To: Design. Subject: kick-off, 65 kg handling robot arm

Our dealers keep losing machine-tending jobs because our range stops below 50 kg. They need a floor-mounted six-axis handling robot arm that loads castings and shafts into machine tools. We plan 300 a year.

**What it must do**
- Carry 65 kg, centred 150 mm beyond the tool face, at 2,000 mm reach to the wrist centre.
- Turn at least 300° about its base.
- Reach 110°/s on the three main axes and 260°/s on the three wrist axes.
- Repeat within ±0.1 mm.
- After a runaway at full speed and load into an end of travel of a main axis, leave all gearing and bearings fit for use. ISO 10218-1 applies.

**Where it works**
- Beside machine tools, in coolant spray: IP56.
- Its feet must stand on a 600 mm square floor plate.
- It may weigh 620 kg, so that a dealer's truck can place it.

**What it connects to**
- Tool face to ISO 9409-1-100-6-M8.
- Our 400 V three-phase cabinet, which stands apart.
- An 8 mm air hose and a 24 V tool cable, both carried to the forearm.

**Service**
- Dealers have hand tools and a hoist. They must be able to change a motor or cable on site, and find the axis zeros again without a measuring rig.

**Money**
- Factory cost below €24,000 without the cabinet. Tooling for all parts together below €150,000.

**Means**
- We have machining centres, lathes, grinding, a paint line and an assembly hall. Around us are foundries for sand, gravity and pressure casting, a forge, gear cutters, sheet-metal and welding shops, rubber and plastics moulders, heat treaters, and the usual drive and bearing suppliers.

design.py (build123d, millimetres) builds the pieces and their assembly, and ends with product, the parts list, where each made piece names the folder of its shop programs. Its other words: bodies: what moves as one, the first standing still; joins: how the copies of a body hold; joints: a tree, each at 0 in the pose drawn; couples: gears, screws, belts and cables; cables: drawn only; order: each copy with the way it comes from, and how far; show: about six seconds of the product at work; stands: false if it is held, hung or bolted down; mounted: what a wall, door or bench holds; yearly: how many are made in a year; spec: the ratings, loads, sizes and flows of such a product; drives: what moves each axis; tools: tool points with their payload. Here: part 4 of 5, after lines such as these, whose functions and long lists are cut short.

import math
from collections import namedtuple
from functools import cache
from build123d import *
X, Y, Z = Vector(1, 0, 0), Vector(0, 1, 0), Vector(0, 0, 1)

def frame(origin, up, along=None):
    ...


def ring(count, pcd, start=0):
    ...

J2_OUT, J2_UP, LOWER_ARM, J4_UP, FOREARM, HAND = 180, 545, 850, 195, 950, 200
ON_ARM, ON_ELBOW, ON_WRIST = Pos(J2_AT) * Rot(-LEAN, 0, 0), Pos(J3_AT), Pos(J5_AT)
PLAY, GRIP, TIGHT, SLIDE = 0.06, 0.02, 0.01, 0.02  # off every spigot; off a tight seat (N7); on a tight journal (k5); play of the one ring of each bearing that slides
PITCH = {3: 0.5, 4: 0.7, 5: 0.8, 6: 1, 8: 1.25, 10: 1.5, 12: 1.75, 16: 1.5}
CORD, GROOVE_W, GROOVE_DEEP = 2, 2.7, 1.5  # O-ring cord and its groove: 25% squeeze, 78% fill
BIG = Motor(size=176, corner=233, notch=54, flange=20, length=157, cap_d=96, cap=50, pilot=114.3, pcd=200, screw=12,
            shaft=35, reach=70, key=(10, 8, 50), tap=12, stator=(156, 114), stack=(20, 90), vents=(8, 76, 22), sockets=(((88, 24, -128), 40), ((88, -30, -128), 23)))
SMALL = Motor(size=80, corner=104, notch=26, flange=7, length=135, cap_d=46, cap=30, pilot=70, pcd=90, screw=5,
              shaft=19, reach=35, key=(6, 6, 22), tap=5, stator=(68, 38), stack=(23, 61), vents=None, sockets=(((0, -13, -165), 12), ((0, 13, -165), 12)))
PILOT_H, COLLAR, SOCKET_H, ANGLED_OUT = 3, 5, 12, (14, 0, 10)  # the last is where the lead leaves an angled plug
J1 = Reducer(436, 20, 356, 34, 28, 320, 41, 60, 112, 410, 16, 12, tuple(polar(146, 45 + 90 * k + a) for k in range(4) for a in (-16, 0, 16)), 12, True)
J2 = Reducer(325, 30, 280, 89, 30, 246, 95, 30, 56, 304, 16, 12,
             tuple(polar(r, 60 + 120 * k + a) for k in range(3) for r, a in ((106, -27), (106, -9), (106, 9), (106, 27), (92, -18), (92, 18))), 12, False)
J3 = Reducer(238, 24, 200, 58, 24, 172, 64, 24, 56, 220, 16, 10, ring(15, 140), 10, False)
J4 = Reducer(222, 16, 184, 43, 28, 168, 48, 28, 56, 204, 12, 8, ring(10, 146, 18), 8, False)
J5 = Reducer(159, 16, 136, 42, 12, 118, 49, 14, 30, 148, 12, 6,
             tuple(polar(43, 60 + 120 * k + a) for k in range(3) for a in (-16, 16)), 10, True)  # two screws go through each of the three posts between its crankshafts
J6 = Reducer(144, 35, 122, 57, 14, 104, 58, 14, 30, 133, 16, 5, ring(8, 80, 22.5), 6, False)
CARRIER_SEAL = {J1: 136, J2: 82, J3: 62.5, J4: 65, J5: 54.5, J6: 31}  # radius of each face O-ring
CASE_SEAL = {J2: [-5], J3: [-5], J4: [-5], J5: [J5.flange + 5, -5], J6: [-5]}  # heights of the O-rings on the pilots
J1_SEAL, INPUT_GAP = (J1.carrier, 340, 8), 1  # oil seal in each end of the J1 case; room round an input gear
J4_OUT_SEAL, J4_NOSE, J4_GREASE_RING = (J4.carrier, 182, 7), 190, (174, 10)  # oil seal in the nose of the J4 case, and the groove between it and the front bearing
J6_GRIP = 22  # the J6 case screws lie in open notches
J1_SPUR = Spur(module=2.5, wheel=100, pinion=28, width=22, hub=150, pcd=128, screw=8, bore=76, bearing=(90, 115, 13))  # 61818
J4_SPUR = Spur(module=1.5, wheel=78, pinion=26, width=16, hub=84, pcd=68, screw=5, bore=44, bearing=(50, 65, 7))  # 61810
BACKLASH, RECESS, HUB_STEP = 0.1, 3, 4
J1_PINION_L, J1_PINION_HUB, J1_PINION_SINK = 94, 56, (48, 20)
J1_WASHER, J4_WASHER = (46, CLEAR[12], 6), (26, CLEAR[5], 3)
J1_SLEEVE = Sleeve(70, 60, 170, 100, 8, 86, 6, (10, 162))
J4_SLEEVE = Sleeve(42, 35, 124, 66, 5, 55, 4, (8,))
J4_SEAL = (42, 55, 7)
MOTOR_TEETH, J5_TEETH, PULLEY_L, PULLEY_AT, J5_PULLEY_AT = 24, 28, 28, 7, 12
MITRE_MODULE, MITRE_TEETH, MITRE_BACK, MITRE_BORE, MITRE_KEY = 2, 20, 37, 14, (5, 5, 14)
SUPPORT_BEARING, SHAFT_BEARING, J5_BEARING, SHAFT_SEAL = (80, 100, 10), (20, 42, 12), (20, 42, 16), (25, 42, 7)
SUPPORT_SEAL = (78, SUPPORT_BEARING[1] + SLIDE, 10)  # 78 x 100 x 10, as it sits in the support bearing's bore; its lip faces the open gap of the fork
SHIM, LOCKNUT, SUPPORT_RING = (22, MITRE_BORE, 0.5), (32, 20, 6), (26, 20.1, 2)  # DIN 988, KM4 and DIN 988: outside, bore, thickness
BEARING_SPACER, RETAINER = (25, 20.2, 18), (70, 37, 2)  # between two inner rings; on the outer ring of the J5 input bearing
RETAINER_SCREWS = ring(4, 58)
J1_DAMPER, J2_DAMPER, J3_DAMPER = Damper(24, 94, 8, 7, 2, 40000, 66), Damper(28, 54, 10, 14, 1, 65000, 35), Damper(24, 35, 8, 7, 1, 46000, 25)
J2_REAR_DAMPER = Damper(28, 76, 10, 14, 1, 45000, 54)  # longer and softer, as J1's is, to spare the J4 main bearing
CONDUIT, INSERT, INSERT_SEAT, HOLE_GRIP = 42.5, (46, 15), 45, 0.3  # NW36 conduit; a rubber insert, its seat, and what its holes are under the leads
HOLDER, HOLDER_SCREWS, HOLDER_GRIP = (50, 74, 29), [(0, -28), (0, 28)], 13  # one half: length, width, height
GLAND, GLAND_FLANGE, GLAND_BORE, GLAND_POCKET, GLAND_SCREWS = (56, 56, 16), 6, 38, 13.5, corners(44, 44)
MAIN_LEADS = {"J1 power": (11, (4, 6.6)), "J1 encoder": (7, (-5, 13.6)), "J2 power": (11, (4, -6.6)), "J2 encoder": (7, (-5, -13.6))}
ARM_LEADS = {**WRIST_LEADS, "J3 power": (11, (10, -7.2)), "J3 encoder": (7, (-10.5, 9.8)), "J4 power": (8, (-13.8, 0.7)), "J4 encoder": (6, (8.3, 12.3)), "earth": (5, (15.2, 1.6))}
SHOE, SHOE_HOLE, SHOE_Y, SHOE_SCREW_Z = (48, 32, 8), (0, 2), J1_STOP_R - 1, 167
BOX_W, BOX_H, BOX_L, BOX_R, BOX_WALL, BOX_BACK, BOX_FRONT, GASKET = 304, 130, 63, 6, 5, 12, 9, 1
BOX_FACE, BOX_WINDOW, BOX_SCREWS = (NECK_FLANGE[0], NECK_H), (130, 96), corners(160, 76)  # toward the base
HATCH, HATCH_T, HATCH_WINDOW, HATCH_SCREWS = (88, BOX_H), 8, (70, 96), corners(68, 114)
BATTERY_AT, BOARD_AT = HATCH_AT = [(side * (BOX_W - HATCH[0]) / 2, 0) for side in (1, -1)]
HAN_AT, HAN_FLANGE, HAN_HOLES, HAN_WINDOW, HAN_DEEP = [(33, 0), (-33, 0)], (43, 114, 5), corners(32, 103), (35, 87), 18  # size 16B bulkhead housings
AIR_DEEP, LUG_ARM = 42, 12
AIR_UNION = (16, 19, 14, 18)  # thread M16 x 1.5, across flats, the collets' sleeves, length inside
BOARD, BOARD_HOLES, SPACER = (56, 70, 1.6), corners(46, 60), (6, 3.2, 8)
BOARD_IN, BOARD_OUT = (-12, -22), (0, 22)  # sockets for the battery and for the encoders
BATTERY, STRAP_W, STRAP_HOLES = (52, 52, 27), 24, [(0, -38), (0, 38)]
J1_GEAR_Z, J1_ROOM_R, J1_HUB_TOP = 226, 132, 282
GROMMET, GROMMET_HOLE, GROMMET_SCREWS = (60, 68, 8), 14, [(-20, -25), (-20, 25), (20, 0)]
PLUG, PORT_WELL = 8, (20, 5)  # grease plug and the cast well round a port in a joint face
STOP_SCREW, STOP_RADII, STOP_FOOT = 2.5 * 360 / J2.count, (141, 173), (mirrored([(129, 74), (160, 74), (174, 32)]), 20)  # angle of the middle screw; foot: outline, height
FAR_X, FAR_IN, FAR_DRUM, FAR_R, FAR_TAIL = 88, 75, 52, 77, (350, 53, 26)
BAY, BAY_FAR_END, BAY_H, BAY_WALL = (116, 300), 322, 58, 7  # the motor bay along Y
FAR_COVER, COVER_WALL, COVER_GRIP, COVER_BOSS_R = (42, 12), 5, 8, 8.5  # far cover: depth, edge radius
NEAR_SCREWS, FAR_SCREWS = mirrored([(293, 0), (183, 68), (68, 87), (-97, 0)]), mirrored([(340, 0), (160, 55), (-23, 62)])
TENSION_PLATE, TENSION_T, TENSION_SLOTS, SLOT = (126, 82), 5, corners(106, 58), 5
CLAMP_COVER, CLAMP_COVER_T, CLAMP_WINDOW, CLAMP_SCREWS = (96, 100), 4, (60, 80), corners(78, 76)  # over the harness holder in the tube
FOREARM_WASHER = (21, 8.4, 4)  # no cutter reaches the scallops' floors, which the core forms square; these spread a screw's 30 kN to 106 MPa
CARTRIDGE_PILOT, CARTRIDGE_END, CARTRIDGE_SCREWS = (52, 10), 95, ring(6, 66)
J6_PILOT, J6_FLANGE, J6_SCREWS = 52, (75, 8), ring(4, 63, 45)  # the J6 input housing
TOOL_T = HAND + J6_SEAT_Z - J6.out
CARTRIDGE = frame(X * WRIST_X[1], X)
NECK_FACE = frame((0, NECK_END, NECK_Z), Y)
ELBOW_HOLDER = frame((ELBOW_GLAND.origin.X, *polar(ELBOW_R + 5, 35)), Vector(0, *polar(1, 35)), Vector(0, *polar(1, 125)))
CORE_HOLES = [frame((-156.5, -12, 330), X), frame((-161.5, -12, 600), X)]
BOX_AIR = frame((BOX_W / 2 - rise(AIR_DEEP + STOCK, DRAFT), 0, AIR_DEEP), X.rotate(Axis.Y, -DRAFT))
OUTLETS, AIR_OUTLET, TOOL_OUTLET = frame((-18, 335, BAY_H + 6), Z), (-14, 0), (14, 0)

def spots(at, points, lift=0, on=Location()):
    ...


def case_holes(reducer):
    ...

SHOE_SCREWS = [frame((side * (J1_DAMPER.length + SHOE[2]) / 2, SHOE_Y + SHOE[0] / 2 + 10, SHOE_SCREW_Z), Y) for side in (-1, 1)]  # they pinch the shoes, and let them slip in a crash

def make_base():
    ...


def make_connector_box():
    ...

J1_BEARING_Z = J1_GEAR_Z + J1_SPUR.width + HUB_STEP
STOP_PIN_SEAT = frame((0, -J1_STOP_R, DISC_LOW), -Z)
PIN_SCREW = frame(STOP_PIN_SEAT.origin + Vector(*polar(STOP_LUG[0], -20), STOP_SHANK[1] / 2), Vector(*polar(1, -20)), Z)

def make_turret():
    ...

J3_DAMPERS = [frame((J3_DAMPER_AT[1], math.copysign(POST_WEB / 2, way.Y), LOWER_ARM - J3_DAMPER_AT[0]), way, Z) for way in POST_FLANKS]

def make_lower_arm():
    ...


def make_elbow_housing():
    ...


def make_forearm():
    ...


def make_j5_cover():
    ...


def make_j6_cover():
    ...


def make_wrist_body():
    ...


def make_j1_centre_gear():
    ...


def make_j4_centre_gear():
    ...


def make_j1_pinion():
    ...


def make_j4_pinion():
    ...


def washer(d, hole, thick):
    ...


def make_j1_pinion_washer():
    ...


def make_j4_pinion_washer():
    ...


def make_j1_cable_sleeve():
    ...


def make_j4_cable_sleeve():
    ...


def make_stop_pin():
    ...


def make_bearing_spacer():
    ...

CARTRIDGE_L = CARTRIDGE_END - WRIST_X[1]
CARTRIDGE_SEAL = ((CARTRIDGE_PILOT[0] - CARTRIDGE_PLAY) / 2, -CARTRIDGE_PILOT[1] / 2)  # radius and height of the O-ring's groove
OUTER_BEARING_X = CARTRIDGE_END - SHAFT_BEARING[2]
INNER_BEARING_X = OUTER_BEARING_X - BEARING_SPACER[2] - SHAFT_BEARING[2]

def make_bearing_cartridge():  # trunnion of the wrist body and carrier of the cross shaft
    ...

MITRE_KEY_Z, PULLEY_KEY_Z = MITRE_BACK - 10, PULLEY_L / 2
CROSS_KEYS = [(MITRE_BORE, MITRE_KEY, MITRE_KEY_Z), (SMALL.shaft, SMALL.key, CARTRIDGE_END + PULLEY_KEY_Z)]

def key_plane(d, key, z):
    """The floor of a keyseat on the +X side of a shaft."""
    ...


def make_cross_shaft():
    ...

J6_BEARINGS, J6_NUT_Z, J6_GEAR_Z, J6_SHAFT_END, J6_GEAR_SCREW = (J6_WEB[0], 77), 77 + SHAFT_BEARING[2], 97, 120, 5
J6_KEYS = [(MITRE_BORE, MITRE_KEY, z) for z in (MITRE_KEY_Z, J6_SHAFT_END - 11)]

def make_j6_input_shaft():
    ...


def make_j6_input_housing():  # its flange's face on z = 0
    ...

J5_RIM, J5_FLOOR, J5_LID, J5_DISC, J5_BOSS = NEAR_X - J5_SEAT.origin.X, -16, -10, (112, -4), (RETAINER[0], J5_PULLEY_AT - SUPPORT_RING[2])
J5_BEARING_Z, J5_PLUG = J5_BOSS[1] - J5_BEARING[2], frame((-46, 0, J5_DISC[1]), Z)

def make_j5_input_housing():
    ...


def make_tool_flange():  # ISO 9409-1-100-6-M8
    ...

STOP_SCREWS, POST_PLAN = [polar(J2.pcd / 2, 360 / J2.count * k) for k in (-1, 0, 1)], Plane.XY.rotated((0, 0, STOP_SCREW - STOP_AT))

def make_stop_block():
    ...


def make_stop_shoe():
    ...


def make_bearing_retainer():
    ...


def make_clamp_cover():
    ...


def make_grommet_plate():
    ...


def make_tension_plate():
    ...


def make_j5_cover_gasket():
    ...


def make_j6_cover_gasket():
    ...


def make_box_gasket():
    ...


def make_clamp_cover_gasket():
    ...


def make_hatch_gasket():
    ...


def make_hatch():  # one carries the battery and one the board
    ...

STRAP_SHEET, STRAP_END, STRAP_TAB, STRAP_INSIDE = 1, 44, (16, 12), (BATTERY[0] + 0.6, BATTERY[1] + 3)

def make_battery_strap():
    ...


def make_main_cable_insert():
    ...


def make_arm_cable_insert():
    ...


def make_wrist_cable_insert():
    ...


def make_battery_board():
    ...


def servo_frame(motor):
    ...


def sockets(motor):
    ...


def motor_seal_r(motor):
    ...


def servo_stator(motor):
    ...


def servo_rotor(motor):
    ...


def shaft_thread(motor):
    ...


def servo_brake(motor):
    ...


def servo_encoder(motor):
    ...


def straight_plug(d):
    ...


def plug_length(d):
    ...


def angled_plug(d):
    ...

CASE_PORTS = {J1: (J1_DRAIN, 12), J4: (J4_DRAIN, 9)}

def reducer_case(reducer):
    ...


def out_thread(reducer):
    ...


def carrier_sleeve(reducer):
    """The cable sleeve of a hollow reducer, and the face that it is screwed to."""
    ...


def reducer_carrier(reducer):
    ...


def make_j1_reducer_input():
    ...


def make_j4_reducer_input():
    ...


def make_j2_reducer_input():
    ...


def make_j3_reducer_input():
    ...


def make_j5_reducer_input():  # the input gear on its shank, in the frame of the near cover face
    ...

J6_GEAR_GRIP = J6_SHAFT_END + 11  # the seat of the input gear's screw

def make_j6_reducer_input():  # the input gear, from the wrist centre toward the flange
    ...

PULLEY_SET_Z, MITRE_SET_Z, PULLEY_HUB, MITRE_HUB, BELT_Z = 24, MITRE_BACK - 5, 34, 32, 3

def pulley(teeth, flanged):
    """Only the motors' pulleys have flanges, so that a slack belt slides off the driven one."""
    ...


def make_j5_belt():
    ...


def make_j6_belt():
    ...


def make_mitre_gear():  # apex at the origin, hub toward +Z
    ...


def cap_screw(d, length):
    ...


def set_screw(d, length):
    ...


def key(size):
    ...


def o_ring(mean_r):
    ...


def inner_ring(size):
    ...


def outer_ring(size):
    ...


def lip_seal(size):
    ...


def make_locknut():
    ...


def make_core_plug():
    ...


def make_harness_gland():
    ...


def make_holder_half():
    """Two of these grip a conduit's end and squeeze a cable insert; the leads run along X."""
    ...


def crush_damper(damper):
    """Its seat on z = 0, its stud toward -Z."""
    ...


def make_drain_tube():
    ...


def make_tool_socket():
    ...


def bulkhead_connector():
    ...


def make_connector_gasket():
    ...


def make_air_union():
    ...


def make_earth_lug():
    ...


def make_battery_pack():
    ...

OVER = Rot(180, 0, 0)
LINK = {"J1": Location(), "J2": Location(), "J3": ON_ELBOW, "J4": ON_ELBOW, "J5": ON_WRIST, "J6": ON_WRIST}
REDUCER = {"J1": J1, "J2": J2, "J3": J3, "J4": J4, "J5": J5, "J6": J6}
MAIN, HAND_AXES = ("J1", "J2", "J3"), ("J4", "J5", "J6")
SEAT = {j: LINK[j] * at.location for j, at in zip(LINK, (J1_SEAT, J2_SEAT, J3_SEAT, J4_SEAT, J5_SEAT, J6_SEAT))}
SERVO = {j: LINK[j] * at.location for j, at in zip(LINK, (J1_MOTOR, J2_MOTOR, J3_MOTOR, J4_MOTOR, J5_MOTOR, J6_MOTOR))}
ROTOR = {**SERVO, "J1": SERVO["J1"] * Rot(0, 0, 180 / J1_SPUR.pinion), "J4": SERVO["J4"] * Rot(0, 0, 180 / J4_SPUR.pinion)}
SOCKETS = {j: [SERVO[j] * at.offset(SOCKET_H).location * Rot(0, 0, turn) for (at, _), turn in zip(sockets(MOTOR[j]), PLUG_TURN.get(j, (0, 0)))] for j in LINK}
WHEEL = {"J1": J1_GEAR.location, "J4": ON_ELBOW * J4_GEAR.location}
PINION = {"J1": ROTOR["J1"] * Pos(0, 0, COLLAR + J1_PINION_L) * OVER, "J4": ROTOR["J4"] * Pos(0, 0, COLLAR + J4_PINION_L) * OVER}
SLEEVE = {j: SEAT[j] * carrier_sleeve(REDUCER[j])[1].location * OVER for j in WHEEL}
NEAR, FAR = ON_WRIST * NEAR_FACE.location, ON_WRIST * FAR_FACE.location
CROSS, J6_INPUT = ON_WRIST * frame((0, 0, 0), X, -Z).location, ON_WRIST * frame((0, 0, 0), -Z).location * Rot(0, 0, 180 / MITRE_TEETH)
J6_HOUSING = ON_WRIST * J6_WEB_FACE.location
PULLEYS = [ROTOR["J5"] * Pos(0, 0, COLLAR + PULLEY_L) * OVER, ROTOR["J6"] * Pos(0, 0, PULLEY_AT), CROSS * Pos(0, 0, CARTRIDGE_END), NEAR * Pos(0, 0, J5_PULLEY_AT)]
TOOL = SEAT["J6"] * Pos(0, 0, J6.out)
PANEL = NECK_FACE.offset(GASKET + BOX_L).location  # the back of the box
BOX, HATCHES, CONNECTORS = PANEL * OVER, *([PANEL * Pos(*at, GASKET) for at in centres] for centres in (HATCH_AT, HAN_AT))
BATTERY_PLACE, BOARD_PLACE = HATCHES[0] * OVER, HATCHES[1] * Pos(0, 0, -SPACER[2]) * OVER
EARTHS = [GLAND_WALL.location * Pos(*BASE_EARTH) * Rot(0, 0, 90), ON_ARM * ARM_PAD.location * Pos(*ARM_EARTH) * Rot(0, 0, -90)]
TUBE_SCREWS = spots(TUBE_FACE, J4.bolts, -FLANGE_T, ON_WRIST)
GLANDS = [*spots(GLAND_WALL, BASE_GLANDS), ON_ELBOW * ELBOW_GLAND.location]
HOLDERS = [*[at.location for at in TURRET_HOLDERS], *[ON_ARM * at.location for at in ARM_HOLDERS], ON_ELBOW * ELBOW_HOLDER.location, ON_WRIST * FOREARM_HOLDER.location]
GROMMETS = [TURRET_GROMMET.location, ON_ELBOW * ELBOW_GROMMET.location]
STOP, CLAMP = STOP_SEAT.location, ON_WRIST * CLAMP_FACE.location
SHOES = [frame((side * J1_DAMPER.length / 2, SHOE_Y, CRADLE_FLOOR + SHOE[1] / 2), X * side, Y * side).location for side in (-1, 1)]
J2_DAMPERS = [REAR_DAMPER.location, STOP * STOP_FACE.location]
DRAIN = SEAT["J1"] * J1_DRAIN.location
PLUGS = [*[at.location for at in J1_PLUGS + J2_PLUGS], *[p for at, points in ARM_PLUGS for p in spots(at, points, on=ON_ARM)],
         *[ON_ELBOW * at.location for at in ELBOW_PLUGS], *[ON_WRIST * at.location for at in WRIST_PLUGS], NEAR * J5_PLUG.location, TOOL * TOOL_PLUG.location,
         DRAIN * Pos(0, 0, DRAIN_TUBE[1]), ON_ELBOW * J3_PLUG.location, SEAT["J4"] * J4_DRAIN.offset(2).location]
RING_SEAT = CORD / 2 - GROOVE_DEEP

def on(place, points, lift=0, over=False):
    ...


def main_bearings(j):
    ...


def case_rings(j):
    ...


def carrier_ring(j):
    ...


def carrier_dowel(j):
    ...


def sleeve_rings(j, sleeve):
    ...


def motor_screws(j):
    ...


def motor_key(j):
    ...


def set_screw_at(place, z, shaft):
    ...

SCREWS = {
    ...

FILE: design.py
    "J4 carrier screw": (8, 35, [p * OVER * Pos(0, 0, FOREARM_WASHER[2]) for p in TUBE_SCREWS]),
    "J4 gear screw": (5, 16, on(WHEEL["J4"], ring(6, J4_SPUR.pcd), J4_SPUR.width - J4_SPUR.screw - 1)),
    "J4 sleeve screw": (4, 16, on(SLEEVE["J4"], ring(4, J4_SLEEVE.pcd, 45), -J4_SLEEVE.flange, True)),
    "J4 pinion screw": (5, 16, on(PINION["J4"], [(0, 0)], -J4_WASHER[2], True)),
    "J4 motor screw": (5, 16, motor_screws("J4")),
    "Wrist motor screw": (5, 12, motor_screws("J5") + motor_screws("J6")),
    "Tension screw": (5, 16, [p for j in ("J5", "J6") for p in on(SERVO[j], TENSION_SLOTS, TENSION_T + 1)]),
    "J5 case screw": (6, 50, on(SEAT["J5"], case_holes(J5), J5_RIM - J5_LID, True)),
    "J5 carrier screw": (10, 70, on(SEAT["J5"], J5.bolts, J5.bolt + 1 - J5.back, True)),
    "Retainer screw": (4, 10, on(NEAR, RETAINER_SCREWS, J5_BOSS[1] + RETAINER[2])),
    "Cartridge screw": (5, 50, spots(CARTRIDGE, CARTRIDGE_SCREWS, CARTRIDGE_L - 6, ON_WRIST)),
    "J6 case screw": (5, 35, on(SEAT["J6"], case_holes(J6), J6_GRIP)),
    "J6 housing screw": (5, 20, on(J6_HOUSING, J6_SCREWS, J6_FLANGE[1])),
    "J6 gear screw": (J6_GEAR_SCREW, 20, [J6_INPUT * Pos(0, 0, J6_GEAR_GRIP)]),
    "Flange screw": (6, 20, on(TOOL, J6.bolts, TOOL_T - 7)),
    "Cover screw": (5, 20, on(NEAR, NEAR_SCREWS, GASKET + COVER_GRIP) + on(FAR, FAR_SCREWS, GASKET + COVER_GRIP)),
    "Gland screw": (4, 16, [p for at in GLANDS for p in on(at, GLAND_SCREWS, GLAND_FLANGE)]),
    "Holder screw": (6, 55, [p for at in HOLDERS for p in on(at, HOLDER_SCREWS, HOLDER[2] + HOLDER_GRIP)]),
    "Clamp cover screw": (5, 16, on(CLAMP, CLAMP_SCREWS, GASKET + CLAMP_COVER_T)),
    "Grommet screw": (4, 10, [p for at in GROMMETS for p in on(at, GROMMET_SCREWS, GROMMET[2] - 4)]),
    "Stop screw": (12, 70, on(STOP, STOP_SCREWS, STOP_FOOT[1])),
    "Box screw": (6, 20, on(BOX, BOX_SCREWS, BOX_L - BOX_FRONT, True)),
    "Hatch screw": (4, 16, [p for at in HATCHES for p in on(at, HATCH_SCREWS, HATCH_T)]),
    "Connector screw": (4, 12, [p for at in CONNECTORS for p in on(at, HAN_HOLES, HAN_FLANGE[2])]),
    "Strap screw": (3, 5, on(BATTERY_PLACE, STRAP_HOLES, STRAP_SHEET)),
    "Board screw": (3, 14, on(BOARD_PLACE, BOARD_HOLES, BOARD[2])),
    "Earth screw": (6, 12, [at * Pos(0, 0, 2) for at in EARTHS]),
}


def screws(name):
    d, length, places = SCREWS[name]
    return [place * cap_screw(d, length) for place in places]


# ---------------------------------------------------------------- harness
# Supply: the cabinet (three-phase 400 V, left out) feeds the arm through two keyed bulkhead connectors on the base.
#   power connector, toward +X: six servo amplifiers, 400 V; J1 to J3 16 A (40 A for 3 s) on 40 A contacts and 4 x 2.5 mm2, J4 to J6 3 A (9 A) on 10 A contacts and 4 x 0.75 mm2;
#     six brake outputs, 24 V, 1 A (J1 to J3) or 0.4 A, on a pair in each power cable; PE to the box, to bare spots on the base and the lower arm, and to every motor frame
#   signal connector, toward -X: six encoder inputs, 5 V 0.15 A each, with RS-485 and the battery pair in each encoder cable;
#     24 V 2 A, four valve outputs and two sensor inputs through the tool cable to the socket on the forearm
#   battery: 3.6 V, 0.1 mA an encoder while the cabinet is off, through the board's diodes and one resistor an axis
#   stop: the buttons on cabinet and pendant open two contactors ahead of the amplifiers and the 24 V, so that all six brakes close
#   air: 8 mm hose, 7 bar, from the base to the outlet on the forearm
# The harness is made up on the bench with its conduits and inserts, and laid into the open holders. Its lower end goes down through J1
# with loose crimp contacts, which are then clipped into the connectors. The wrist's leads go through J4 one by one with their plugs on, while the J6 motor
# is still out; their slit insert is put on and their holder is closed through the opening under the clamp cover, where they are also renewed.
BUNDLE_BEND, CONDUIT_BEND = 50, 130
J2_LOOP, J3_LOOP = [(320, 460, 740), (20, 480, 780)], [(60, 580, 840), (10, 750, 1140)]  # corners of the conduits' ways
ELBOW_RISE = (J4_UP - ELBOW_HOLDER.offset(HOLDER[2]).origin.Z) / ELBOW_HOLDER.x_dir.Z  # from the elbow's holder to the height of J4


def bends(way, radius):
    """Straight runs with rounded corners, as (body, point, heading); a corner may have a radius of its own."""
    points = [Vector(point) for _, point, *_ in way]
    headings = [(b - a).normalized() for a, b in zip(points, points[1:])]
    run = [(way[0][0], points[0], headings[0])]
    for (body, _, *own), point, before, after in zip(way[1:], points[1:], headings, headings[1:]):
        reach = (*own, radius)[0] * math.tan(math.radians(before.get_angle(after)) / 2)
        run += [(body, point - before * reach, before), (body, point + after * reach, after)][: 2 if reach > 0.1 else 1]
    return [*run, (way[-1][0], points[-1], headings[-1])]


def out_of(place, distance):
    return (place * Pos(0, 0, distance)).position


def in_link(body, place, *points):
    return [(body, (place * Pos(point)).position) for point in points]


def in_elbow(*points):
    return in_link("elbow", ON_ELBOW, *points)


def in_wrist(*points):
    return in_link("forearm", ON_WRIST, *points)


def held(n, body):
    """Through a holder's insert."""
    return in_link(body, HOLDERS[n], *[(side * INSERT[1] / 2, 0, HOLDER[2]) for side in (-1, 1)])


def riser(n, x):
    """From a gland in the base up the J1 sleeve to a holder on the turret."""
    return [*in_link("base", GLANDS[n], Z * (GLAND[2] + 4), Z * -34), ("base", (x, 90, 45)), ("base", (x, 0, 45)), ("turret", (x, 0, J1_HUB_TOP + 18)),
            *in_link("turret", HOLDERS[n], (-55, 0, HOLDER[2])), *held(n, "turret")]


def loop(*way):
    return [(*corner, CONDUIT_BEND) for corner in way]


# The leads are rated for a twist of 360 degrees a metre: J1 twists them over 480 mm of their run, and J4 over 535 mm, each from insert to insert.
# Across J2 and J3 they lie in highly flexible corrugated conduit, 1100 and 950 mm long, which no pose bends tighter than R100.
MAIN_TRUNK = bends(riser(1, 13), BUNDLE_BEND)
ARM_TRUNK = bends([
    *riser(0, -11),
    *loop(*in_link("turret", HOLDERS[0], (155, 0, HOLDER[2])), ("turret", J2_LOOP[0]), ("lower arm", J2_LOOP[1]), *in_link("lower arm", HOLDERS[2], (-165, 0, HOLDER[2]))),
    *held(2, "lower arm"), *in_link("lower arm", HOLDERS[2], (77, 0, HOLDER[2])), *in_link("lower arm", HOLDERS[3], (-77, 0, HOLDER[2])), *held(3, "lower arm"),
    *loop(*in_link("lower arm", HOLDERS[3], (155, 0, HOLDER[2])), ("lower arm", J3_LOOP[0]), ("elbow", J3_LOOP[1]), *in_link("elbow", HOLDERS[4], (-115, 0, HOLDER[2]))),
    *held(4, "elbow"), (*in_link("elbow", HOLDERS[4], (ELBOW_RISE, 0, HOLDER[2]))[0], 40), ("elbow", out_of(GLANDS[2], -25)), ("elbow", out_of(SLEEVE["J4"], J4_SLEEVE.length + 12)),
    ("forearm", out_of(SLEEVE["J4"], -120)), *held(5, "forearm")], BUNDLE_BEND)


def nearest(trunk, point):
    return min(range(len(trunk)), key=lambda n: (trunk[n][1] - point).length)


def ends(n):
    """Where the trunk enters and leaves a holder's insert."""
    return [nearest(MAIN_TRUNK if n == 1 else ARM_TRUNK, point) for _, point in held(n, None)]


def lane(trunk, u, v):
    """One place in a bundle, carried round all its bends."""
    side, last, run = X * u + Z * v, trunk[0][2], []
    for body, point, heading in trunk:
        if last.get_angle(heading) > 0.1:
            side = side.rotate(Axis((0, 0, 0), last.cross(heading)), last.get_angle(heading))
        run.append((body, point + side, heading))
        last = heading
    return run


def across(trunk, middle, axis):
    """The middle of an insert, turned as the bundle lies there."""
    straight = [n for n, (_, _, heading) in enumerate(trunk) if abs(heading.dot(axis)) > 0.9999]
    n = min(straight, key=lambda n: (trunk[n][1] - middle).length)
    return Plane(middle, lane(trunk, 1, 0)[n][1] - trunk[n][1], trunk[n][2]).location


def in_gland(trunk, n):
    return across(trunk, out_of(GLANDS[n], GLAND_POCKET / 2), Plane(GLANDS[n]).z_dir)


def in_holder(trunk, n):
    return across(trunk, out_of(HOLDERS[n], HOLDER[2]), Plane(HOLDERS[n]).x_dir)


def cable(d, finish, run):
    return {"d": d, "finish": finish, "through": [[body, [round(v, 1) for v in point], [round(v, 3) for v in heading]] for body, point, heading in run]}


def in_box(x, depth, z):
    return "base", PANEL.position + Vector(x, -depth, z)


def strand(name, start, holder, out, branch, finish="black rubber"):
    """From the panel along its bundle to a holder, straight out of that, and on by itself."""
    trunk, (d, place) = (MAIN_TRUNK, MAIN_LEADS[name]) if name in MAIN_LEADS else (ARM_TRUNK, ARM_LEADS[name])
    run, radius, (way, entry) = lane(trunk, *place)[:ends(holder)[1] + 1], 3 * d + 1, start
    (_, first, _), (body, last, heading) = run[0], run[-1]
    lead = bends([*way, ("base", first + Y * entry), ("base", first)], radius)
    return cable(d, finish, lead[:-1] + run[:-1] + bends([(body, last), (body, last + heading * out), *branch], radius))


def conduit(first, second):
    return cable(CONDUIT, "black plastic", ARM_TRUNK[ends(first)[1]:ends(second)[0] + 1])

def from_connector(x, z, turn, entry):
    """Where a lead leaves the panel, how deep in the box it turns, and how far it runs straight into its gland."""
    return [in_box(x, depth, z) for depth in (HAN_DEEP - GASKET, turn)], entry


def to_plug(j, n, body, straight):
    end, way = (Z * plug_length(BIG.sockets[n][1]), Z) if j in MAIN else (Vector(ANGLED_OUT), X)
    return in_link(body, SOCKETS[j][n], end + way * straight, end)


def to_lug(n, body, straight):
    return in_link(body, EARTHS[n], (0, -LUG_ARM, 11 + straight), (0, -LUG_ARM, 11))


def to_outlet(at, depth, straight):
    return in_link("forearm", ON_WRIST * OUTLETS.location, (*at, -depth - straight), (*at, -depth))


BAY_LANE = BAY_H - BAY_WALL - 5.5  # between the J6 motor and the wall
IN_X, OUT_X = BOARD_AT[0] + BOARD_IN[0], BOARD_AT[0] + BOARD_OUT[0]
PAST_J6 = {side: [(22, 265, side * BAY_LANE), (47, 228, side * BAY_LANE)] for side in (-1, 1)}
MOTOR_CABLES = [  # axis, body, last holder; then for power and encoder: start, straight length after the holder, way from there, straight length at the plug
    ("J1", "turret", 1, ((42, -12, 40, 10), 45, [("turret", (190, 110, 640))], 50), ((-22, 33, 30, 10), 35, [("turret", (165, 170, 640))], 45)),
    ("J2", "turret", 1, ((34, -22, 30, 10), 45, [("turret", (150, 50, 650))], 75), ((-22, -26, 30, 10), 35, [("turret", (138, -5, 640))], 40)),
    ("J3", "elbow", 4, ((24, -7, 40, 20), 40, in_elbow((30, 175, 175)), 50), ((-41, 2, 80, 10), 66, in_elbow((65, 125, 105)), 40)),
    ("J4", "elbow", 4, ((22, 21, 35, 50), 25, in_elbow((30, 105, 145)), 20), ((-21, 24, 30, 10), 40, in_elbow((-20, 105, 150)), 20)),
    ("J5", "forearm", 5, ((22, -17, 30, 50), 40, in_wrist((22, 295, BAY_LANE), *PAST_J6[1]), 32), ((-33, 5, 80, 30), 40, in_wrist((14, 295, -BAY_LANE), *PAST_J6[-1]), 32)),
    ("J6", "forearm", 5, ((22, 4, 35, 35), 45, [], 25), ((-23, -2, 30, 40), 55, [], 15)),
]
CABLES = [
    *[strand(f"{j} {kind}", from_connector(*start), holder, out, way + to_plug(j, n, body, straight))
      for j, body, holder, *pair in MOTOR_CABLES for n, (kind, (start, out, way, straight)) in enumerate(zip(("power", "encoder"), pair))],
    strand("air", ([*in_link("base", BOX * BOX_AIR.location, Z * -AIR_UNION[3], Z * -75), in_box(33, 64, 0)], 10), 5, 25, to_outlet(AIR_OUTLET, AIR_UNION[3], 14)),
    strand("tool", from_connector(-31, -29, 40, 10), 5, 20, to_outlet(TOOL_OUTLET, 10, 14)),
    strand("earth", from_connector(21, -24, 60, 10), 2, 65, in_link("lower arm", ON_ARM, (-95, -30, 530)) + to_lug(1, "lower arm", 15), "yellow plastic"),
    conduit(0, 2), conduit(3, 4),
    cable(5, "yellow plastic", bends([in_box(44, HAN_DEEP - GASKET, 37), in_box(44, 45, 37), *to_lug(0, "base", 60)], 15)),  # earth of the base
    cable(3, "red plastic", bends([in_box(BATTERY_AT[0] - BATTERY[0] / 2, 20, -18), in_box(66, 20, -18), in_box(66, 34, -52), in_box(IN_X, 34, -52),
                                   in_box(IN_X, 34, BOARD_IN[1]), in_box(IN_X, 16, BOARD_IN[1])], 9)),  # battery to board
    cable(5, "grey plastic", bends([in_box(OUT_X, 16, BOARD_OUT[1]), in_box(OUT_X, 46, BOARD_OUT[1]), in_box(-44, 46, 37), in_box(-44, HAN_DEEP - GASKET, 37)], 15)),  # board to the encoders' battery pairs
]


if __name__ == "__main__":
    assembly = Compound(children=[
        Location() * make_base(),  # Base-1
        BOX * make_connector_box(),  # Connector box-1
        NECK_FACE.location * make_box_gasket(),  # Box gasket-1
        *[p * make_hatch() for p in HATCHES],  # Hatch
        *[p * Pos(0, 0, -GASKET) * make_hatch_gasket() for p in HATCHES],  # Hatch gasket
        CONNECTORS[0] * bulkhead_connector(),  # Power connector-1
        CONNECTORS[1] * bulkhead_connector(),  # Signal connector-1
        *[p * Pos(0, 0, -GASKET) * make_connector_gasket() for p in CONNECTORS],  # Connector gasket
        *[p * make_air_union() for p in (BOX * BOX_AIR.location, ON_WRIST * OUTLETS.location * Pos(*AIR_OUTLET))],  # Air union
        ON_WRIST * OUTLETS.location * Pos(*TOOL_OUTLET) * make_tool_socket(),  # Tool socket-1
        *[p * washer(11, 6.4, 1) for p in EARTHS],  # Earth washer
        *[p * Pos(0, 0, 1) * make_earth_lug() for p in EARTHS],  # Earth lug
        *[p * washer(*SPACER) for p in on(BOARD_PLACE, BOARD_HOLES, -SPACER[2])],  # Board spacer
        BOARD_PLACE * make_battery_board(),  # Battery board-1
        BATTERY_PLACE * make_battery_pack(),  # Battery pack-1
        BATTERY_PLACE * make_battery_strap(),  # Battery strap-1
        Location() * make_turret(),  # Turret-1
        STOP_PIN_SEAT.location * make_stop_pin(),  # Stop pin-1
        PIN_SCREW.location * set_screw(6, 10),  # Stop pin screw
        *[at.location * set_screw(6, 10) for at in SHOE_SCREWS],  # Shoe screw
        *[p * make_stop_shoe() for p in SHOES],  # Stop shoe
        SHOES[0] * Pos(*SHOE_HOLE) * OVER * crush_damper(J1_DAMPER),  # J1 damper-1
        J2_DAMPERS[0] * crush_damper(J2_REAR_DAMPER),  # J2 rear damper-1
        J2_DAMPERS[1] * crush_damper(J2_DAMPER),  # J2 damper-1
        ON_ARM * make_lower_arm(),  # Lower arm-1
        *[ON_ARM * at.offset(-1).location * make_core_plug() for at in CORE_HOLES],  # Core plug
        STOP * make_stop_block(),  # Stop block-1
        *[ON_ARM * at.location * crush_damper(J3_DAMPER) for at in J3_DAMPERS],  # J3 damper
        ON_ELBOW * make_elbow_housing(),  # Elbow housing-1
        *[p * make_grommet_plate() for p in GROMMETS],  # Grommet plate
        *[p * make_harness_gland() for p in GLANDS],  # Harness gland
        *[p * half * make_holder_half() for p in HOLDERS for half in (Location(), Pos(0, 0, 2 * HOLDER[2]) * OVER)],  # Holder half
        *[p * make_main_cable_insert() for p in (in_gland(MAIN_TRUNK, 1), in_holder(MAIN_TRUNK, 1))],  # Main cable insert
        *[p * make_arm_cable_insert() for p in (in_gland(ARM_TRUNK, 0), *[in_holder(ARM_TRUNK, n) for n in (0, 2, 3, 4)])],  # Arm cable insert
        *[p * make_wrist_cable_insert() for p in (in_gland(ARM_TRUNK, 2), in_holder(ARM_TRUNK, 5))],  # Wrist cable insert
        *[p * set_screw(PLUG, 10) for p in PLUGS],  # Grease plug
        DRAIN * make_drain_tube(),  # Drain tube-1
        ON_WRIST * make_forearm(),  # Forearm-1
        *[p * OVER * washer(*FOREARM_WASHER) for p in TUBE_SCREWS],  # Forearm washer
        CLAMP * make_clamp_cover_gasket(),  # Clamp cover gasket-1
        CLAMP * Pos(0, 0, GASKET) * make_clamp_cover(),  # Clamp cover-1
        NEAR * make_j5_cover_gasket(),  # J5 cover gasket-1
        FAR * make_j6_cover_gasket(),  # J6 cover gasket-1
        NEAR * Pos(0, 0, GASKET) * make_j5_cover(),  # J5 cover-1
        FAR * Pos(0, 0, GASKET) * make_j6_cover(),  # J6 cover-1
        ON_WRIST * make_wrist_body(),  # Wrist body-1
        TOOL * make_tool_flange(),  # Tool flange-1
        *[SERVO[j] * servo_frame(BIG) for j in MAIN],  # Main motor frame
        *[SERVO[j] * servo_stator(BIG) for j in MAIN],  # Main motor stator
        *[ROTOR[j] * servo_rotor(BIG) for j in MAIN],  # Main motor rotor
        *[SERVO[j] * servo_brake(BIG) for j in MAIN],  # Main motor brake
        *[SERVO[j] * servo_encoder(BIG) for j in MAIN],  # Main motor encoder
        *[SOCKETS[j][0] * straight_plug(BIG.sockets[0][1]) for j in MAIN],  # Main motor plug
        *[SOCKETS[j][1] * straight_plug(BIG.sockets[1][1]) for j in MAIN],  # Main encoder plug
        *[motor_key(j) for j in MAIN],  # Main motor key
        *[SERVO[j] * Pos(0, 0, RING_SEAT) * o_ring(motor_seal_r(BIG)) for j in MAIN],  # Main motor O-ring
        *[SERVO[j] * servo_frame(SMALL) for j in HAND_AXES],  # Wrist motor frame
        *[SERVO[j] * servo_stator(SMALL) for j in HAND_AXES],  # Wrist motor stator
        *[ROTOR[j] * servo_rotor(SMALL) for j in HAND_AXES],  # Wrist motor rotor
        *[SERVO[j] * servo_brake(SMALL) for j in HAND_AXES],  # Wrist motor brake
        *[SERVO[j] * servo_encoder(SMALL) for j in HAND_AXES],  # Wrist motor encoder
        *[p * angled_plug(SMALL.sockets[0][1]) for j in HAND_AXES for p in SOCKETS[j]],  # Wrist motor plug
        *[motor_key(j) for j in HAND_AXES],  # Wrist key
        *[p * key_plane(SMALL.shaft, SMALL.key, PULLEY_KEY_Z).location * key(SMALL.key) for p in PULLEYS[2:]],  # Wrist key
        SERVO["J4"] * Pos(0, 0, RING_SEAT) * o_ring(motor_seal_r(SMALL)),  # J4 motor O-ring-1
        SEAT["J1"] * reducer_case(J1),  # J1 reducer case-1
        SEAT["J1"] * reducer_carrier(J1),  # J1 reducer carrier-1
        WHEEL["J1"] * make_j1_reducer_input(),  # J1 reducer input-1
        *main_bearings("J1"),  # J1 main bearing
        *[SEAT["J1"] * p * lip_seal(J1_SEAL) for p in (Pos(0, 0, -J1.rear), Pos(0, 0, J1.front) * OVER)],  # J1 oil seal
        carrier_ring("J1"),  # J1 carrier O-ring-1
        WHEEL["J1"] * make_j1_centre_gear(),  # J1 centre gear-1
        Pos(0, 0, J1_BEARING_Z) * inner_ring(J1_SPUR.bearing),  # J1 gear bearing inner-1
        Pos(0, 0, J1_BEARING_Z) * outer_ring(J1_SPUR.bearing),  # J1 gear bearing outer-1
        PINION["J1"] * make_j1_pinion(),  # J1 pinion-1
        PINION["J1"] * Pos(0, 0, J1_PINION_SINK[1] - J1_WASHER[2]) * make_j1_pinion_washer(),  # J1 pinion washer-1
        SLEEVE["J1"] * make_j1_cable_sleeve(),  # J1 cable sleeve-1
        *sleeve_rings("J1", J1_SLEEVE),  # J1 sleeve O-ring
        SEAT["J2"] * reducer_case(J2),  # J2 reducer case-1
        SEAT["J2"] * reducer_carrier(J2),  # J2 reducer carrier-1
        SERVO["J2"] * make_j2_reducer_input(),  # J2 reducer input-1
        *main_bearings("J2"),  # J2 main bearing
        *case_rings("J2"),  # J2 case O-ring
        carrier_ring("J2"),  # J2 carrier O-ring-1
        SEAT["J3"] * reducer_case(J3),  # J3 reducer case-1
        SEAT["J3"] * reducer_carrier(J3),  # J3 reducer carrier-1
        SERVO["J3"] * make_j3_reducer_input(),  # J3 reducer input-1
        *main_bearings("J3"),  # J3 main bearing
        *case_rings("J3"),  # J3 case O-ring
        carrier_ring("J3"),  # J3 carrier O-ring-1
        SEAT["J4"] * reducer_case(J4),  # J4 reducer case-1
        SEAT["J4"] * reducer_carrier(J4),  # J4 reducer carrier-1
        WHEEL["J4"] * make_j4_reducer_input(),  # J4 reducer input-1
        *main_bearings("J4"),  # J4 main bearing
        SEAT["J4"] * Pos(0, 0, J4.front) * OVER * lip_seal(J4_OUT_SEAL),  # J4 oil seal-1
        *case_rings("J4"),  # J4 case O-ring
        carrier_ring("J4"),  # J4 carrier O-ring-1
        WHEEL["J4"] * make_j4_centre_gear(),  # J4 centre gear-1
        WHEEL["J4"] * Pos(0, 0, J4_SPUR.width + HUB_STEP) * inner_ring(J4_SPUR.bearing),  # J4 gear bearing inner-1
        WHEEL["J4"] * Pos(0, 0, J4_SPUR.width + HUB_STEP) * outer_ring(J4_SPUR.bearing),  # J4 gear bearing outer-1
        WHEEL["J4"] * Pos(0, 0, J4_SPUR.width + HUB_STEP + J4_SPUR.bearing[2] + 1 + J4_SEAL[2]) * OVER * lip_seal(J4_SEAL),  # J4 lip seal-1
        PINION["J4"] * make_j4_pinion(),  # J4 pinion-1
        PINION["J4"] * Pos(0, 0, -J4_WASHER[2]) * make_j4_pinion_washer(),  # J4 pinion washer-1
        SLEEVE["J4"] * make_j4_cable_sleeve(),  # J4 cable sleeve-1
        *sleeve_rings("J4", J4_SLEEVE),  # J4 sleeve O-ring
        SEAT["J5"] * reducer_case(J5),  # J5 reducer case-1
        SEAT["J5"] * reducer_carrier(J5),  # J5 reducer carrier-1
        NEAR * make_j5_reducer_input(),  # J5 reducer input-1
        *main_bearings("J5"),  # J5 main bearing
        *case_rings("J5"),  # J5 case O-ring
        carrier_ring("J5"),  # J5 carrier O-ring-1
        NEAR * make_j5_input_housing(),  # J5 input housing-1
        NEAR * Pos(0, 0, J5_BEARING_Z) * inner_ring(J5_BEARING),  # J5 input bearing inner-1
        NEAR * Pos(0, 0, J5_BEARING_Z) * outer_ring(J5_BEARING),  # J5 input bearing outer-1
        NEAR * Pos(0, 0, J5_BOSS[1]) * make_bearing_retainer(),  # Bearing retainer-1
        NEAR * Pos(0, 0, J5_BOSS[1]) * washer(*SUPPORT_RING),  # Support ring-1
        *[p * OVER * lip_seal(SHAFT_SEAL) for p in (NEAR * Pos(0, 0, J5_FLOOR + SHAFT_SEAL[2]), CROSS * Pos(0, 0, INNER_BEARING_X - 3))],  # Shaft seal
        *[SERVO[j] * make_tension_plate() for j in ("J5", "J6")],  # Tension plate
        *[p * washer(10, 5.3, 1) for j in ("J5", "J6") for p in on(SERVO[j], TENSION_SLOTS, TENSION_T)],  # Tension washer
        *[p * pulley(MOTOR_TEETH, True) for p in PULLEYS[:2]],  # Motor pulley
        PULLEYS[2] * pulley(MOTOR_TEETH, False),  # Cross shaft pulley-1
        PULLEYS[3] * pulley(J5_TEETH, False),  # J5 input pulley-1
        *[set_screw_at(p, PULLEY_SET_Z, SMALL.shaft) * set_screw(4, 8) for p in PULLEYS],  # Set screw
        NEAR * Pos(0, 0, J5_PULLEY_AT) * make_j5_belt(),  # J5 belt-1
        FAR * Pos(0, 0, PULLEY_AT) * make_j6_belt(),  # J6 belt-1
        FAR * OVER * inner_ring(SUPPORT_BEARING),  # J5 support bearing inner-1
        FAR * OVER * outer_ring(SUPPORT_BEARING),  # J5 support bearing outer-1
        ON_WRIST * frame(X * (FAR_DRUM + 1 + SUPPORT_SEAL[2]), -X).location * lip_seal(SUPPORT_SEAL),  # J5 support seal-1
        ON_WRIST * CARTRIDGE.location * make_bearing_cartridge(),  # Bearing cartridge-1
        ON_WRIST * CARTRIDGE.location * Pos(0, 0, CARTRIDGE_SEAL[1]) * o_ring(CARTRIDGE_SEAL[0] + RING_SEAT),  # Cartridge O-ring-1
        CROSS * make_cross_shaft(),  # Cross shaft-1
        *[CROSS * Pos(0, 0, x) * inner_ring(SHAFT_BEARING) for x in (INNER_BEARING_X, OUTER_BEARING_X)],  # Cross bearing inner
        *[CROSS * Pos(0, 0, x) * outer_ring(SHAFT_BEARING) for x in (INNER_BEARING_X, OUTER_BEARING_X)],  # Cross bearing outer
        *[p * Pos(0, 0, z + SHAFT_BEARING[2]) * make_bearing_spacer() for p, z in ((CROSS, INNER_BEARING_X), (J6_INPUT, J6_BEARINGS[0]))],  # Bearing spacer
        *[p * make_mitre_gear() for p in (CROSS, J6_INPUT)],  # Mitre gear
        *[p * Pos(0, 0, MITRE_BACK) * washer(*SHIM) for p in (CROSS, J6_INPUT)],  # Mitre shim
        *[p * key_plane(*seat).location * key(MITRE_KEY) for p, seat in zip((CROSS, J6_INPUT, J6_INPUT), CROSS_KEYS[:1] + J6_KEYS)],  # Mitre key
        *[set_screw_at(p, MITRE_SET_Z, MITRE_BORE) * set_screw(4, 8) for p in (CROSS, J6_INPUT)],  # Set screw
        J6_HOUSING * make_j6_input_housing(),  # J6 input housing-1
        J6_INPUT * make_j6_input_shaft(),  # J6 input shaft-1
        *[J6_INPUT * Pos(0, 0, z) * inner_ring(SHAFT_BEARING) for z in J6_BEARINGS],  # J6 input bearing inner
        *[J6_INPUT * Pos(0, 0, z) * outer_ring(SHAFT_BEARING) for z in J6_BEARINGS],  # J6 input bearing outer
        J6_INPUT * Pos(0, 0, J6_NUT_Z) * make_locknut(),  # J6 locknut-1
        SEAT["J6"] * reducer_case(J6),  # J6 reducer case-1
        SEAT["J6"] * reducer_carrier(J6),  # J6 reducer carrier-1
        J6_INPUT * make_j6_reducer_input(),  # J6 reducer input-1
        *main_bearings("J6"),  # J6 main bearing
        *case_rings("J6"),  # J6 case O-ring
        carrier_ring("J6"),  # J6 carrier O-ring-1
        *[carrier_dowel(j) for j in ("J1", "J2")],  # Main dowel
        carrier_dowel("J3"),  # Elbow dowel-1
        *[carrier_dowel(j) for j in HAND_AXES],  # Wrist dowel
        *screws("J1 case screw"),  # J1 case screw
        *screws("J1 carrier screw"),  # J1 carrier screw
        *screws("J1 gear screw"),  # J1 gear screw
        *screws("J1 sleeve screw"),  # J1 sleeve screw
        *screws("J1 pinion screw"),  # J1 pinion screw
        *screws("Main motor screw"),  # Main motor screw
        *screws("Input gear screw"),  # Input gear screw
        *screws("J2 case screw"),  # J2 case screw
        *screws("J2 carrier screw"),  # J2 carrier screw
        *screws("J3 case screw"),  # J3 case screw
        *screws("J3 carrier screw"),  # J3 carrier screw
        *screws("J4 case screw"),  # J4 case screw
        *screws("J4 carrier screw"),  # J4 carrier screw
        *screws("J4 gear screw"),  # J4 gear screw
        *screws("J4 sleeve screw"),  # J4 sleeve screw
        *screws("J4 pinion screw"),  # J4 pinion screw
        *screws("J4 motor screw"),  # J4 motor screw
        *screws("Wrist motor screw"),  # Wrist motor screw
        *screws("Tension screw"),  # Tension screw
        *screws("J5 case screw"),  # J5 case screw
        *screws("J5 carrier screw"),  # J5 carrier screw
        *screws("Retainer screw"),  # Retainer screw
        *screws("Cartridge screw"),  # Cartridge screw
        *screws("J6 case screw"),  # J6 case screw
        *screws("J6 housing screw"),  # J6 housing screw
        *screws("J6 gear screw"),  # J6 gear screw
        *screws("Flange screw"),  # Flange screw
        *screws("Cover screw"),  # Cover screw
        *screws("Gland screw"),  # Gland screw
        *screws("Holder screw"),  # Holder screw
        *screws("Clamp cover screw"),  # Clamp cover screw
        *screws("Grommet screw"),  # Grommet screw
        *screws("Stop screw"),  # Stop screw
        *screws("Box screw"),  # Box screw
        *screws("Hatch screw"),  # Hatch screw
        *screws("Connector screw"),  # Connector screw
        *screws("Strap screw"),  # Strap screw
        *screws("Board screw"),  # Board screw
        *screws("Earth screw"),  # Earth screw
    ])


# ---------------------------------------------------------------- the product
ORANGE, BLACK = "#e0602a paint", "#262626 paint"
RATIO = {"J1": 35.61, "J2": 141, "J3": 126, "J4": 32.54, "J5": 81, "J6": 81}
MAIN_SERVO = "AC servo motor 4.4 kW 400 V 16 A (40 peak) 28 Nm (70 peak) at 1500 rpm (3000 peak), 176 mm frame, with shaft oil seal, 24 V brake and 23-bit multi-turn encoder"
WRIST_SERVO = "AC servo motor 1 kW 400 V 3.18 Nm (9.5 peak) at 3000 rpm (5000 peak), 80 mm frame, with shaft oil seal, 24 V brake and 23-bit multi-turn encoder"
# The reducers have the outer sizes, ratios and ratings of these classes. At 300 of each a year they are ordered to the robot's interface drawing:
# their maker cuts the screw circles, dowel hole, O-ring grooves, grease ports and input shank as drawn here, before hardening,
# and fits the oil seals; the cycloid stage is left as it is. The main bearings are plain rings
REDUCER_NAME = {"J1": "hollow cycloidal reducer with two oil seals, class RV-320C, 3136 Nm", "J2": "cycloidal reducer, class RV-320E, 3136 Nm", "J3": "cycloidal reducer, class RV-160N, 1600 Nm",
                "J4": "hollow cycloidal reducer with an output oil seal, class RV-50C, 490 Nm", "J5": "cycloidal reducer with through-bolted carrier, class RV-42N, 412 Nm", "J6": "cycloidal reducer, class RV-20E, 167 Nm"}
INSERTS = {"gland": [("Arm", 1), ("Main", 1), ("Wrist", 1)], "holder": [("Arm", 2), ("Main", 2), ("Arm", 3), ("Arm", 4), ("Arm", 5), ("Wrist", 2)]}
DOWELS = {"J1": "Main dowel-1", "J2": "Main dowel-2", "J3": "Elbow dowel-1", "J4": "Wrist dowel-1", "J5": "Wrist dowel-2", "J6": "Wrist dowel-3"}
HAN_NAME = "heavy-duty bulkhead connector size 16B with two locking levers, keyed"
REDUCER_GRAMS = {"J1": (15700, 54900, 3900, 750), "J2": (15500, 26000, 1800, 500), "J3": (6600, 13200, 1250, 500),
                 "J4": (3400, 10800, 600, 400), "J5": (1800, 3900, 280, 200), "J6": (1700, 2100, 330, 100)}  # case, carrier, input, each main bearing


def made(folder, material, finish):
    return {"folder": folder, "material": material, "finish": finish}


def thread(d, at, points, start, end, male=False, pitch=None):
    return [{"male": male, "d": d, "pitch": pitch or PITCH[d], "from": at.from_local_coords((u, v, start)), "to": at.from_local_coords((u, v, end))} for u, v in points]


def axial(d, start, end, male=False, pitch=None):
    return thread(d, Plane.XY, [(0, 0)], start, end, male, pitch)


def servo_pieces(name, motor, bought, grams):
    parts = {"frame": (BLACK, [t for at, d in sockets(motor) for t in thread(d, at, [(0, 0)], SOCKET_H, 3, True, 1.5 if d > 30 else 1)]), "stator": ("copper", []),
             "rotor": ("steel", axial(motor.tap, motor.reach, motor.reach - shaft_thread(motor))), "brake": ("zinc steel", []), "encoder": ("dark green plastic", [])}
    return {f"{name} {part}": {"bought": bought, "finish": finish, "grams": g, "threads": threads} for (part, (finish, threads)), g in zip(parts.items(), grams)}


def plug_piece(kind, d, pitch, rating, grams):
    return {"bought": f"keyed {kind} plug M{d} x {pitch}, {rating}, IP67", "finish": "black plastic", "grams": grams, "threads": axial(d, -8, 0, pitch=pitch)}


def reducer_name(j):
    return f"{REDUCER_NAME[j]}, ratio {RATIO[j]}, faces to the robot's interface drawing"


def reducer_pieces(j, finish):
    reducer, bought = REDUCER[j], reducer_name(j)
    tapped, hub = [] if reducer.through else thread(reducer.bolt, Plane.XY, reducer.bolts, reducer.out, reducer.out - out_thread(reducer)), []
    if j in WHEEL:
        (sleeve, face), spur = carrier_sleeve(reducer), J1_SPUR if reducer is J1 else J4_SPUR
        tapped += thread(sleeve.screw, face, ring(4, sleeve.pcd, 45), 0, -14)
        hub = thread(spur.screw, Plane.XY, ring(6, spur.pcd), RECESS, -spur.screw - 2)
    port = thread(PLUG, CASE_PORTS[reducer][0], [(0, 0)], 0, -CASE_PORTS[reducer][1]) if reducer in CASE_PORTS else []
    parts = {"reducer case": (finish, port), "reducer carrier": ("steel", tapped), "reducer input": ("steel", hub), "main bearing": ("chrome", [])}
    return {f"{j} {part}": {"bought": bought, "finish": look, "grams": g, "threads": threads} for (part, (look, threads)), g in zip(parts.items(), REDUCER_GRAMS[j])}


def ring_piece(mean_r):
    return {"bought": f"ORING {round(2 * mean_r - CORD)}x{CORD}", "material": "rubber NBR"}


def bearing_pieces(name, bought, grams=None):
    return {f"{name} {ring}": {"bought": bought, **({"finish": "steel", "grams": grams / 2} if grams else {})} for ring in ("inner", "outer")}


def damper_piece(damper, grams):
    studs = axial(damper.stud, 0, -damper.thread, True) + axial(damper.stud, damper.length, damper.length + damper.thread, True) * (damper.studs - 1)
    name = f"single-use emergency stop damper, steel crush tube {damper.d} x {damper.length}, {damper.studs} x M{damper.stud}, {damper.newtons // 1000} kN over {damper.stroke} mm"
    return {"bought": name, "finish": "blackened steel", "grams": grams, "threads": studs}


def set_screw_thread(z, shaft, hub):
    return thread(4, frame(Z * z, Y), [(0, 0)], hub / 2, shaft / 2)


def c(name, *numbers):
    return [f"{name}-{n}" for n in numbers or (1,)]


def every(name, first=1, count=None):
    return c(name, *range(first, first + (count or len(SCREWS[name][2]))))


def servo(j):
    """The parts of a motor that stand still."""
    name, n = ("Main motor", MAIN.index(j) + 1) if j in MAIN else ("Wrist motor", HAND_AXES.index(j) + 1)
    return [f"{name} {part}-{n}" for part in ("frame", "stator", "brake", "encoder")]


def case(j):
    return c(f"{j} reducer case") + c(f"{j} main bearing", 1, 2) + c("J1 oil seal", 1, 2) * (j == "J1") + c("J4 oil seal") * (j == "J4")


def unit(j):
    return case(j) + c(f"{j} reducer carrier") + c(f"{j} reducer input")


def carrier(j):
    return [*c(f"{j} reducer carrier"), DOWELS[j]]


def hinge(name, base, moves, place, axis, limits=None):
    return {"name": name, "type": "hinge", "on": base, "moves": moves, "at": place.position, "axis": axis, **({"range": limits} if limits else {})}


def reduces(j, follower, ratio):
    return {"follows": follower, "drive": j, "ratio": ratio, "between": c(f"{j} reducer input") + c(f"{j} reducer carrier"), "unit": True}


def put(copies, way=None, travel=60):
    return {"put": copies, **({"from": way, "travel": travel} if way is not None else {})}


def drive_in(name, first=1, count=None):
    """A step that drives screws along their own axis."""
    _, length, places = SCREWS[name]
    return put(every(name, first, count), Plane(places[first - 1]).z_dir, length + 5)


def along(place):
    return Plane(place).z_dir

def pinned(j):
    """A reducer, and the dowel in its carrier. J5's input gear comes loose, and is built into its housing."""
    return [put(unit(j)[: -1 if j == "J5" else None]), put([DOWELS[j]], along(SEAT[j]), 15)]


def wound(copies):
    return {"put": copies, "in_place": "wound"}


def group(name, *steps):
    return {"group": name, "steps": list(steps)}


def keyed(copy, place):
    return put(c(*copy), Plane(place).x_dir, 15)


def set_screw_in(n, place):
    return put(c("Set screw", n), Plane(place).y_dir, 15)


def wrist_drive(j, n, way):
    """Motor, tension plate and pulley of J5 or J6."""
    return group(f"{j} drive", put(servo(j) + c("Wrist motor rotor", n + 1)), put(c("Tension plate", n), way), drive_in("Wrist motor screw", 4 * n - 3, 4),
                 keyed(("Wrist key", n + 1), ROTOR[j]), put(c("Motor pulley", n), way), set_screw_in(n, PULLEYS[n - 1]))


def fixed(name, n, places, screw, count):
    """A small piece and its screws."""
    return [put(c(name, n), along(places[n - 1]), 30), drive_in(screw, count * (n - 1) + 1, count)]


def insert(kind, n):
    name, copy = INSERTS[kind][n - 1]
    return c(f"{name} cable insert", copy)


def gland(n):
    return c("Harness gland", n) + insert("gland", n) + every("Gland screw", 4 * n - 3, 4)


def gland_on(n, travel=30):
    way = along(GLANDS[n - 1])
    return [put(insert("gland", n), way, travel), put(c("Harness gland", n), way, travel), drive_in("Gland screw", 4 * n - 3, 4)]


def holder(n):
    return c("Holder half", 2 * n - 1, 2 * n) + insert("holder", n) + every("Holder screw", 2 * n - 1, 2)


def holder_on(n, travel=35):
    return [*[put(copy, along(HOLDERS[n - 1]), travel) for copy in (c("Holder half", 2 * n - 1), insert("holder", n), c("Holder half", 2 * n))], drive_in("Holder screw", 2 * n - 1, 2)]


def earth(n):
    return c("Earth washer", n) + c("Earth lug", n) + c("Earth screw", n)


def earth_on(n, travel):
    return [*[put([copy], along(EARTHS[n - 1]), travel) for copy in earth(n)[:2]], drive_in("Earth screw", n, 1)]


def bearing(name, n=1):
    return c(f"{name} inner", n) + c(f"{name} outer", n)


def plug_in(*numbers):
    return [put(c("Grease plug", n), along(PLUGS[n - 1]), 15) for n in numbers]


product = {
    "name": "Six-axis handling robot, 65 kg, 2000 mm",
    "yearly": 300,
    "pieces": {
        "Base": made("base", "ductile iron", BLACK),
        "Turret": made("turret", "ductile iron", ORANGE),
        "Lower arm": made("lower_arm", "ductile iron", ORANGE),
        "Elbow housing": made("elbow_housing", "aluminium A356", ORANGE),
        "Forearm": made("forearm", "aluminium A356", ORANGE),
        "Wrist body": made("wrist_body", "aluminium A356", ORANGE),
        "J5 cover": made("j5_cover", "aluminium A356", ORANGE),
        "J6 cover": made("j6_cover", "aluminium A356", ORANGE),
        "J5 cover gasket": made("j5_cover_gasket", "rubber NBR", "#c8551f plastic"),
        "J6 cover gasket": made("j6_cover_gasket", "rubber NBR", "#c8551f plastic"),
        "Tool flange": made("tool_flange", "alloy steel 42CrMo4", "blackened steel"),
        "J1 centre gear": made("j1_centre_gear", "case-hardening steel 16MnCr5", "steel"),
        "J4 centre gear": made("j4_centre_gear", "case-hardening steel 16MnCr5", "steel"),
        "J1 pinion": made("j1_pinion", "case-hardening steel 16MnCr5", "steel"),
        "J4 pinion": made("j4_pinion", "case-hardening steel 16MnCr5", "steel"),
        "J1 pinion washer": made("j1_pinion_washer", "steel C45", "blackened steel"),
        "J4 pinion washer": made("j4_pinion_washer", "steel C45", "blackened steel"),
        "J1 cable sleeve": made("j1_cable_sleeve", "steel C45", "blackened steel"),
        "J4 cable sleeve": made("j4_cable_sleeve", "steel C45", "blackened steel"),
        "Bearing cartridge": made("bearing_cartridge", "steel C45", "blackened steel"),
        "Cross shaft": made("cross_shaft", "alloy steel 42CrMo4", "steel"),
        "J5 input housing": made("j5_input_housing", "aluminium 6061-T6", "aluminium"),
        "J6 input housing": made("j6_input_housing", "steel C45", "blackened steel"),
        "J6 input shaft": made("j6_input_shaft", "alloy steel 42CrMo4", "steel"),
        **{f"{name} cable insert": made(f"{name.lower()}_cable_insert", "rubber NBR", "black rubber") for name in ("Main", "Arm", "Wrist")},
        "Bearing spacer": made("bearing_spacer", "steel C45", "steel"),
        "Bearing retainer": made("bearing_retainer", "mild steel S235", "zinc steel"),
        "Clamp cover": made("clamp_cover", "aluminium 5052-H32", ORANGE),
        "Clamp cover gasket": made("clamp_cover_gasket", "rubber NBR", "black rubber"),
        "Stop pin": made("stop_pin", "alloy steel 42CrMo4", ORANGE),
        "Stop shoe": made("stop_shoe", "steel C45", "zinc steel"),
        "Stop block": made("stop_block", "steel C45", ORANGE),
        "Grommet plate": made("grommet_plate", "acetal (POM)", "black plastic"),
        "Tension plate": made("tension_plate", "mild steel S235", "zinc steel"),
        "Connector box": made("connector_box", "aluminium A356", BLACK),
        "Hatch": made("hatch", "aluminium 5052-H32", BLACK),
        "Box gasket": made("box_gasket", "rubber NBR", "black rubber"),
        "Hatch gasket": made("hatch_gasket", "rubber NBR", "black rubber"),
        "Battery strap": made("battery_strap", "steel DC01", "zinc steel"),
        "Battery board": made("battery_board", "FR4", "green plastic"),
        **servo_pieces("Main motor", BIG, MAIN_SERVO, (4300, 6400, 6000, 2500, 200)),
        **servo_pieces("Wrist motor", SMALL, WRIST_SERVO, (700, 1500, 800, 530, 70)),
        "Main motor plug": plug_piece("power", BIG.sockets[0][1], 1.5, "70 A 630 V", 220),
        "Main encoder plug": plug_piece("signal", BIG.sockets[1][1], 1, "12 poles", 40),
        "Wrist motor plug": plug_piece("angled", SMALL.sockets[0][1], 1, "coded for power (12 A 630 V) or for signals", 10),
        **{f"{j} oil seal": {"bought": reducer_name(j), "material": "rubber FKM", "finish": "black rubber", "grams": grams} for j, grams in (("J1", 90), ("J4", 35))},
        **{name: piece for j in LINK for name, piece in reducer_pieces(j, {"J1": BLACK, "J5": "steel", "J6": BLACK}.get(j, ORANGE)).items()},
        **{f"{j} case O-ring": ring_piece((REDUCER[j].body - PLAY) / 2 + RING_SEAT) for j in LINK if REDUCER[j] in CASE_SEAL},
        **{f"{j} carrier O-ring": ring_piece(CARRIER_SEAL[REDUCER[j]]) for j in LINK},
        **{f"{j} sleeve O-ring": ring_piece((sleeve.d - PLAY) / 2 + RING_SEAT) for j, sleeve in (("J1", J1_SLEEVE), ("J4", J4_SLEEVE))},
        "Cartridge O-ring": ring_piece(CARTRIDGE_SEAL[0] + RING_SEAT),
        "Main motor O-ring": ring_piece(motor_seal_r(BIG)),
        "J4 motor O-ring": ring_piece(motor_seal_r(SMALL)),
        "J4 lip seal": {"bought": "rotary shaft seal 42 x 55 x 7", "material": "rubber FKM", "finish": "black rubber", "grams": 12},
        "J5 support seal": {"bought": "rotary shaft seal 78 x 100 x 10", "material": "rubber FKM", "finish": "black rubber", "grams": 45},
        "Shaft seal": {"bought": "rotary shaft seal 25 x 42 x 7", "material": "rubber FKM", "finish": "black rubber", "grams": 10},
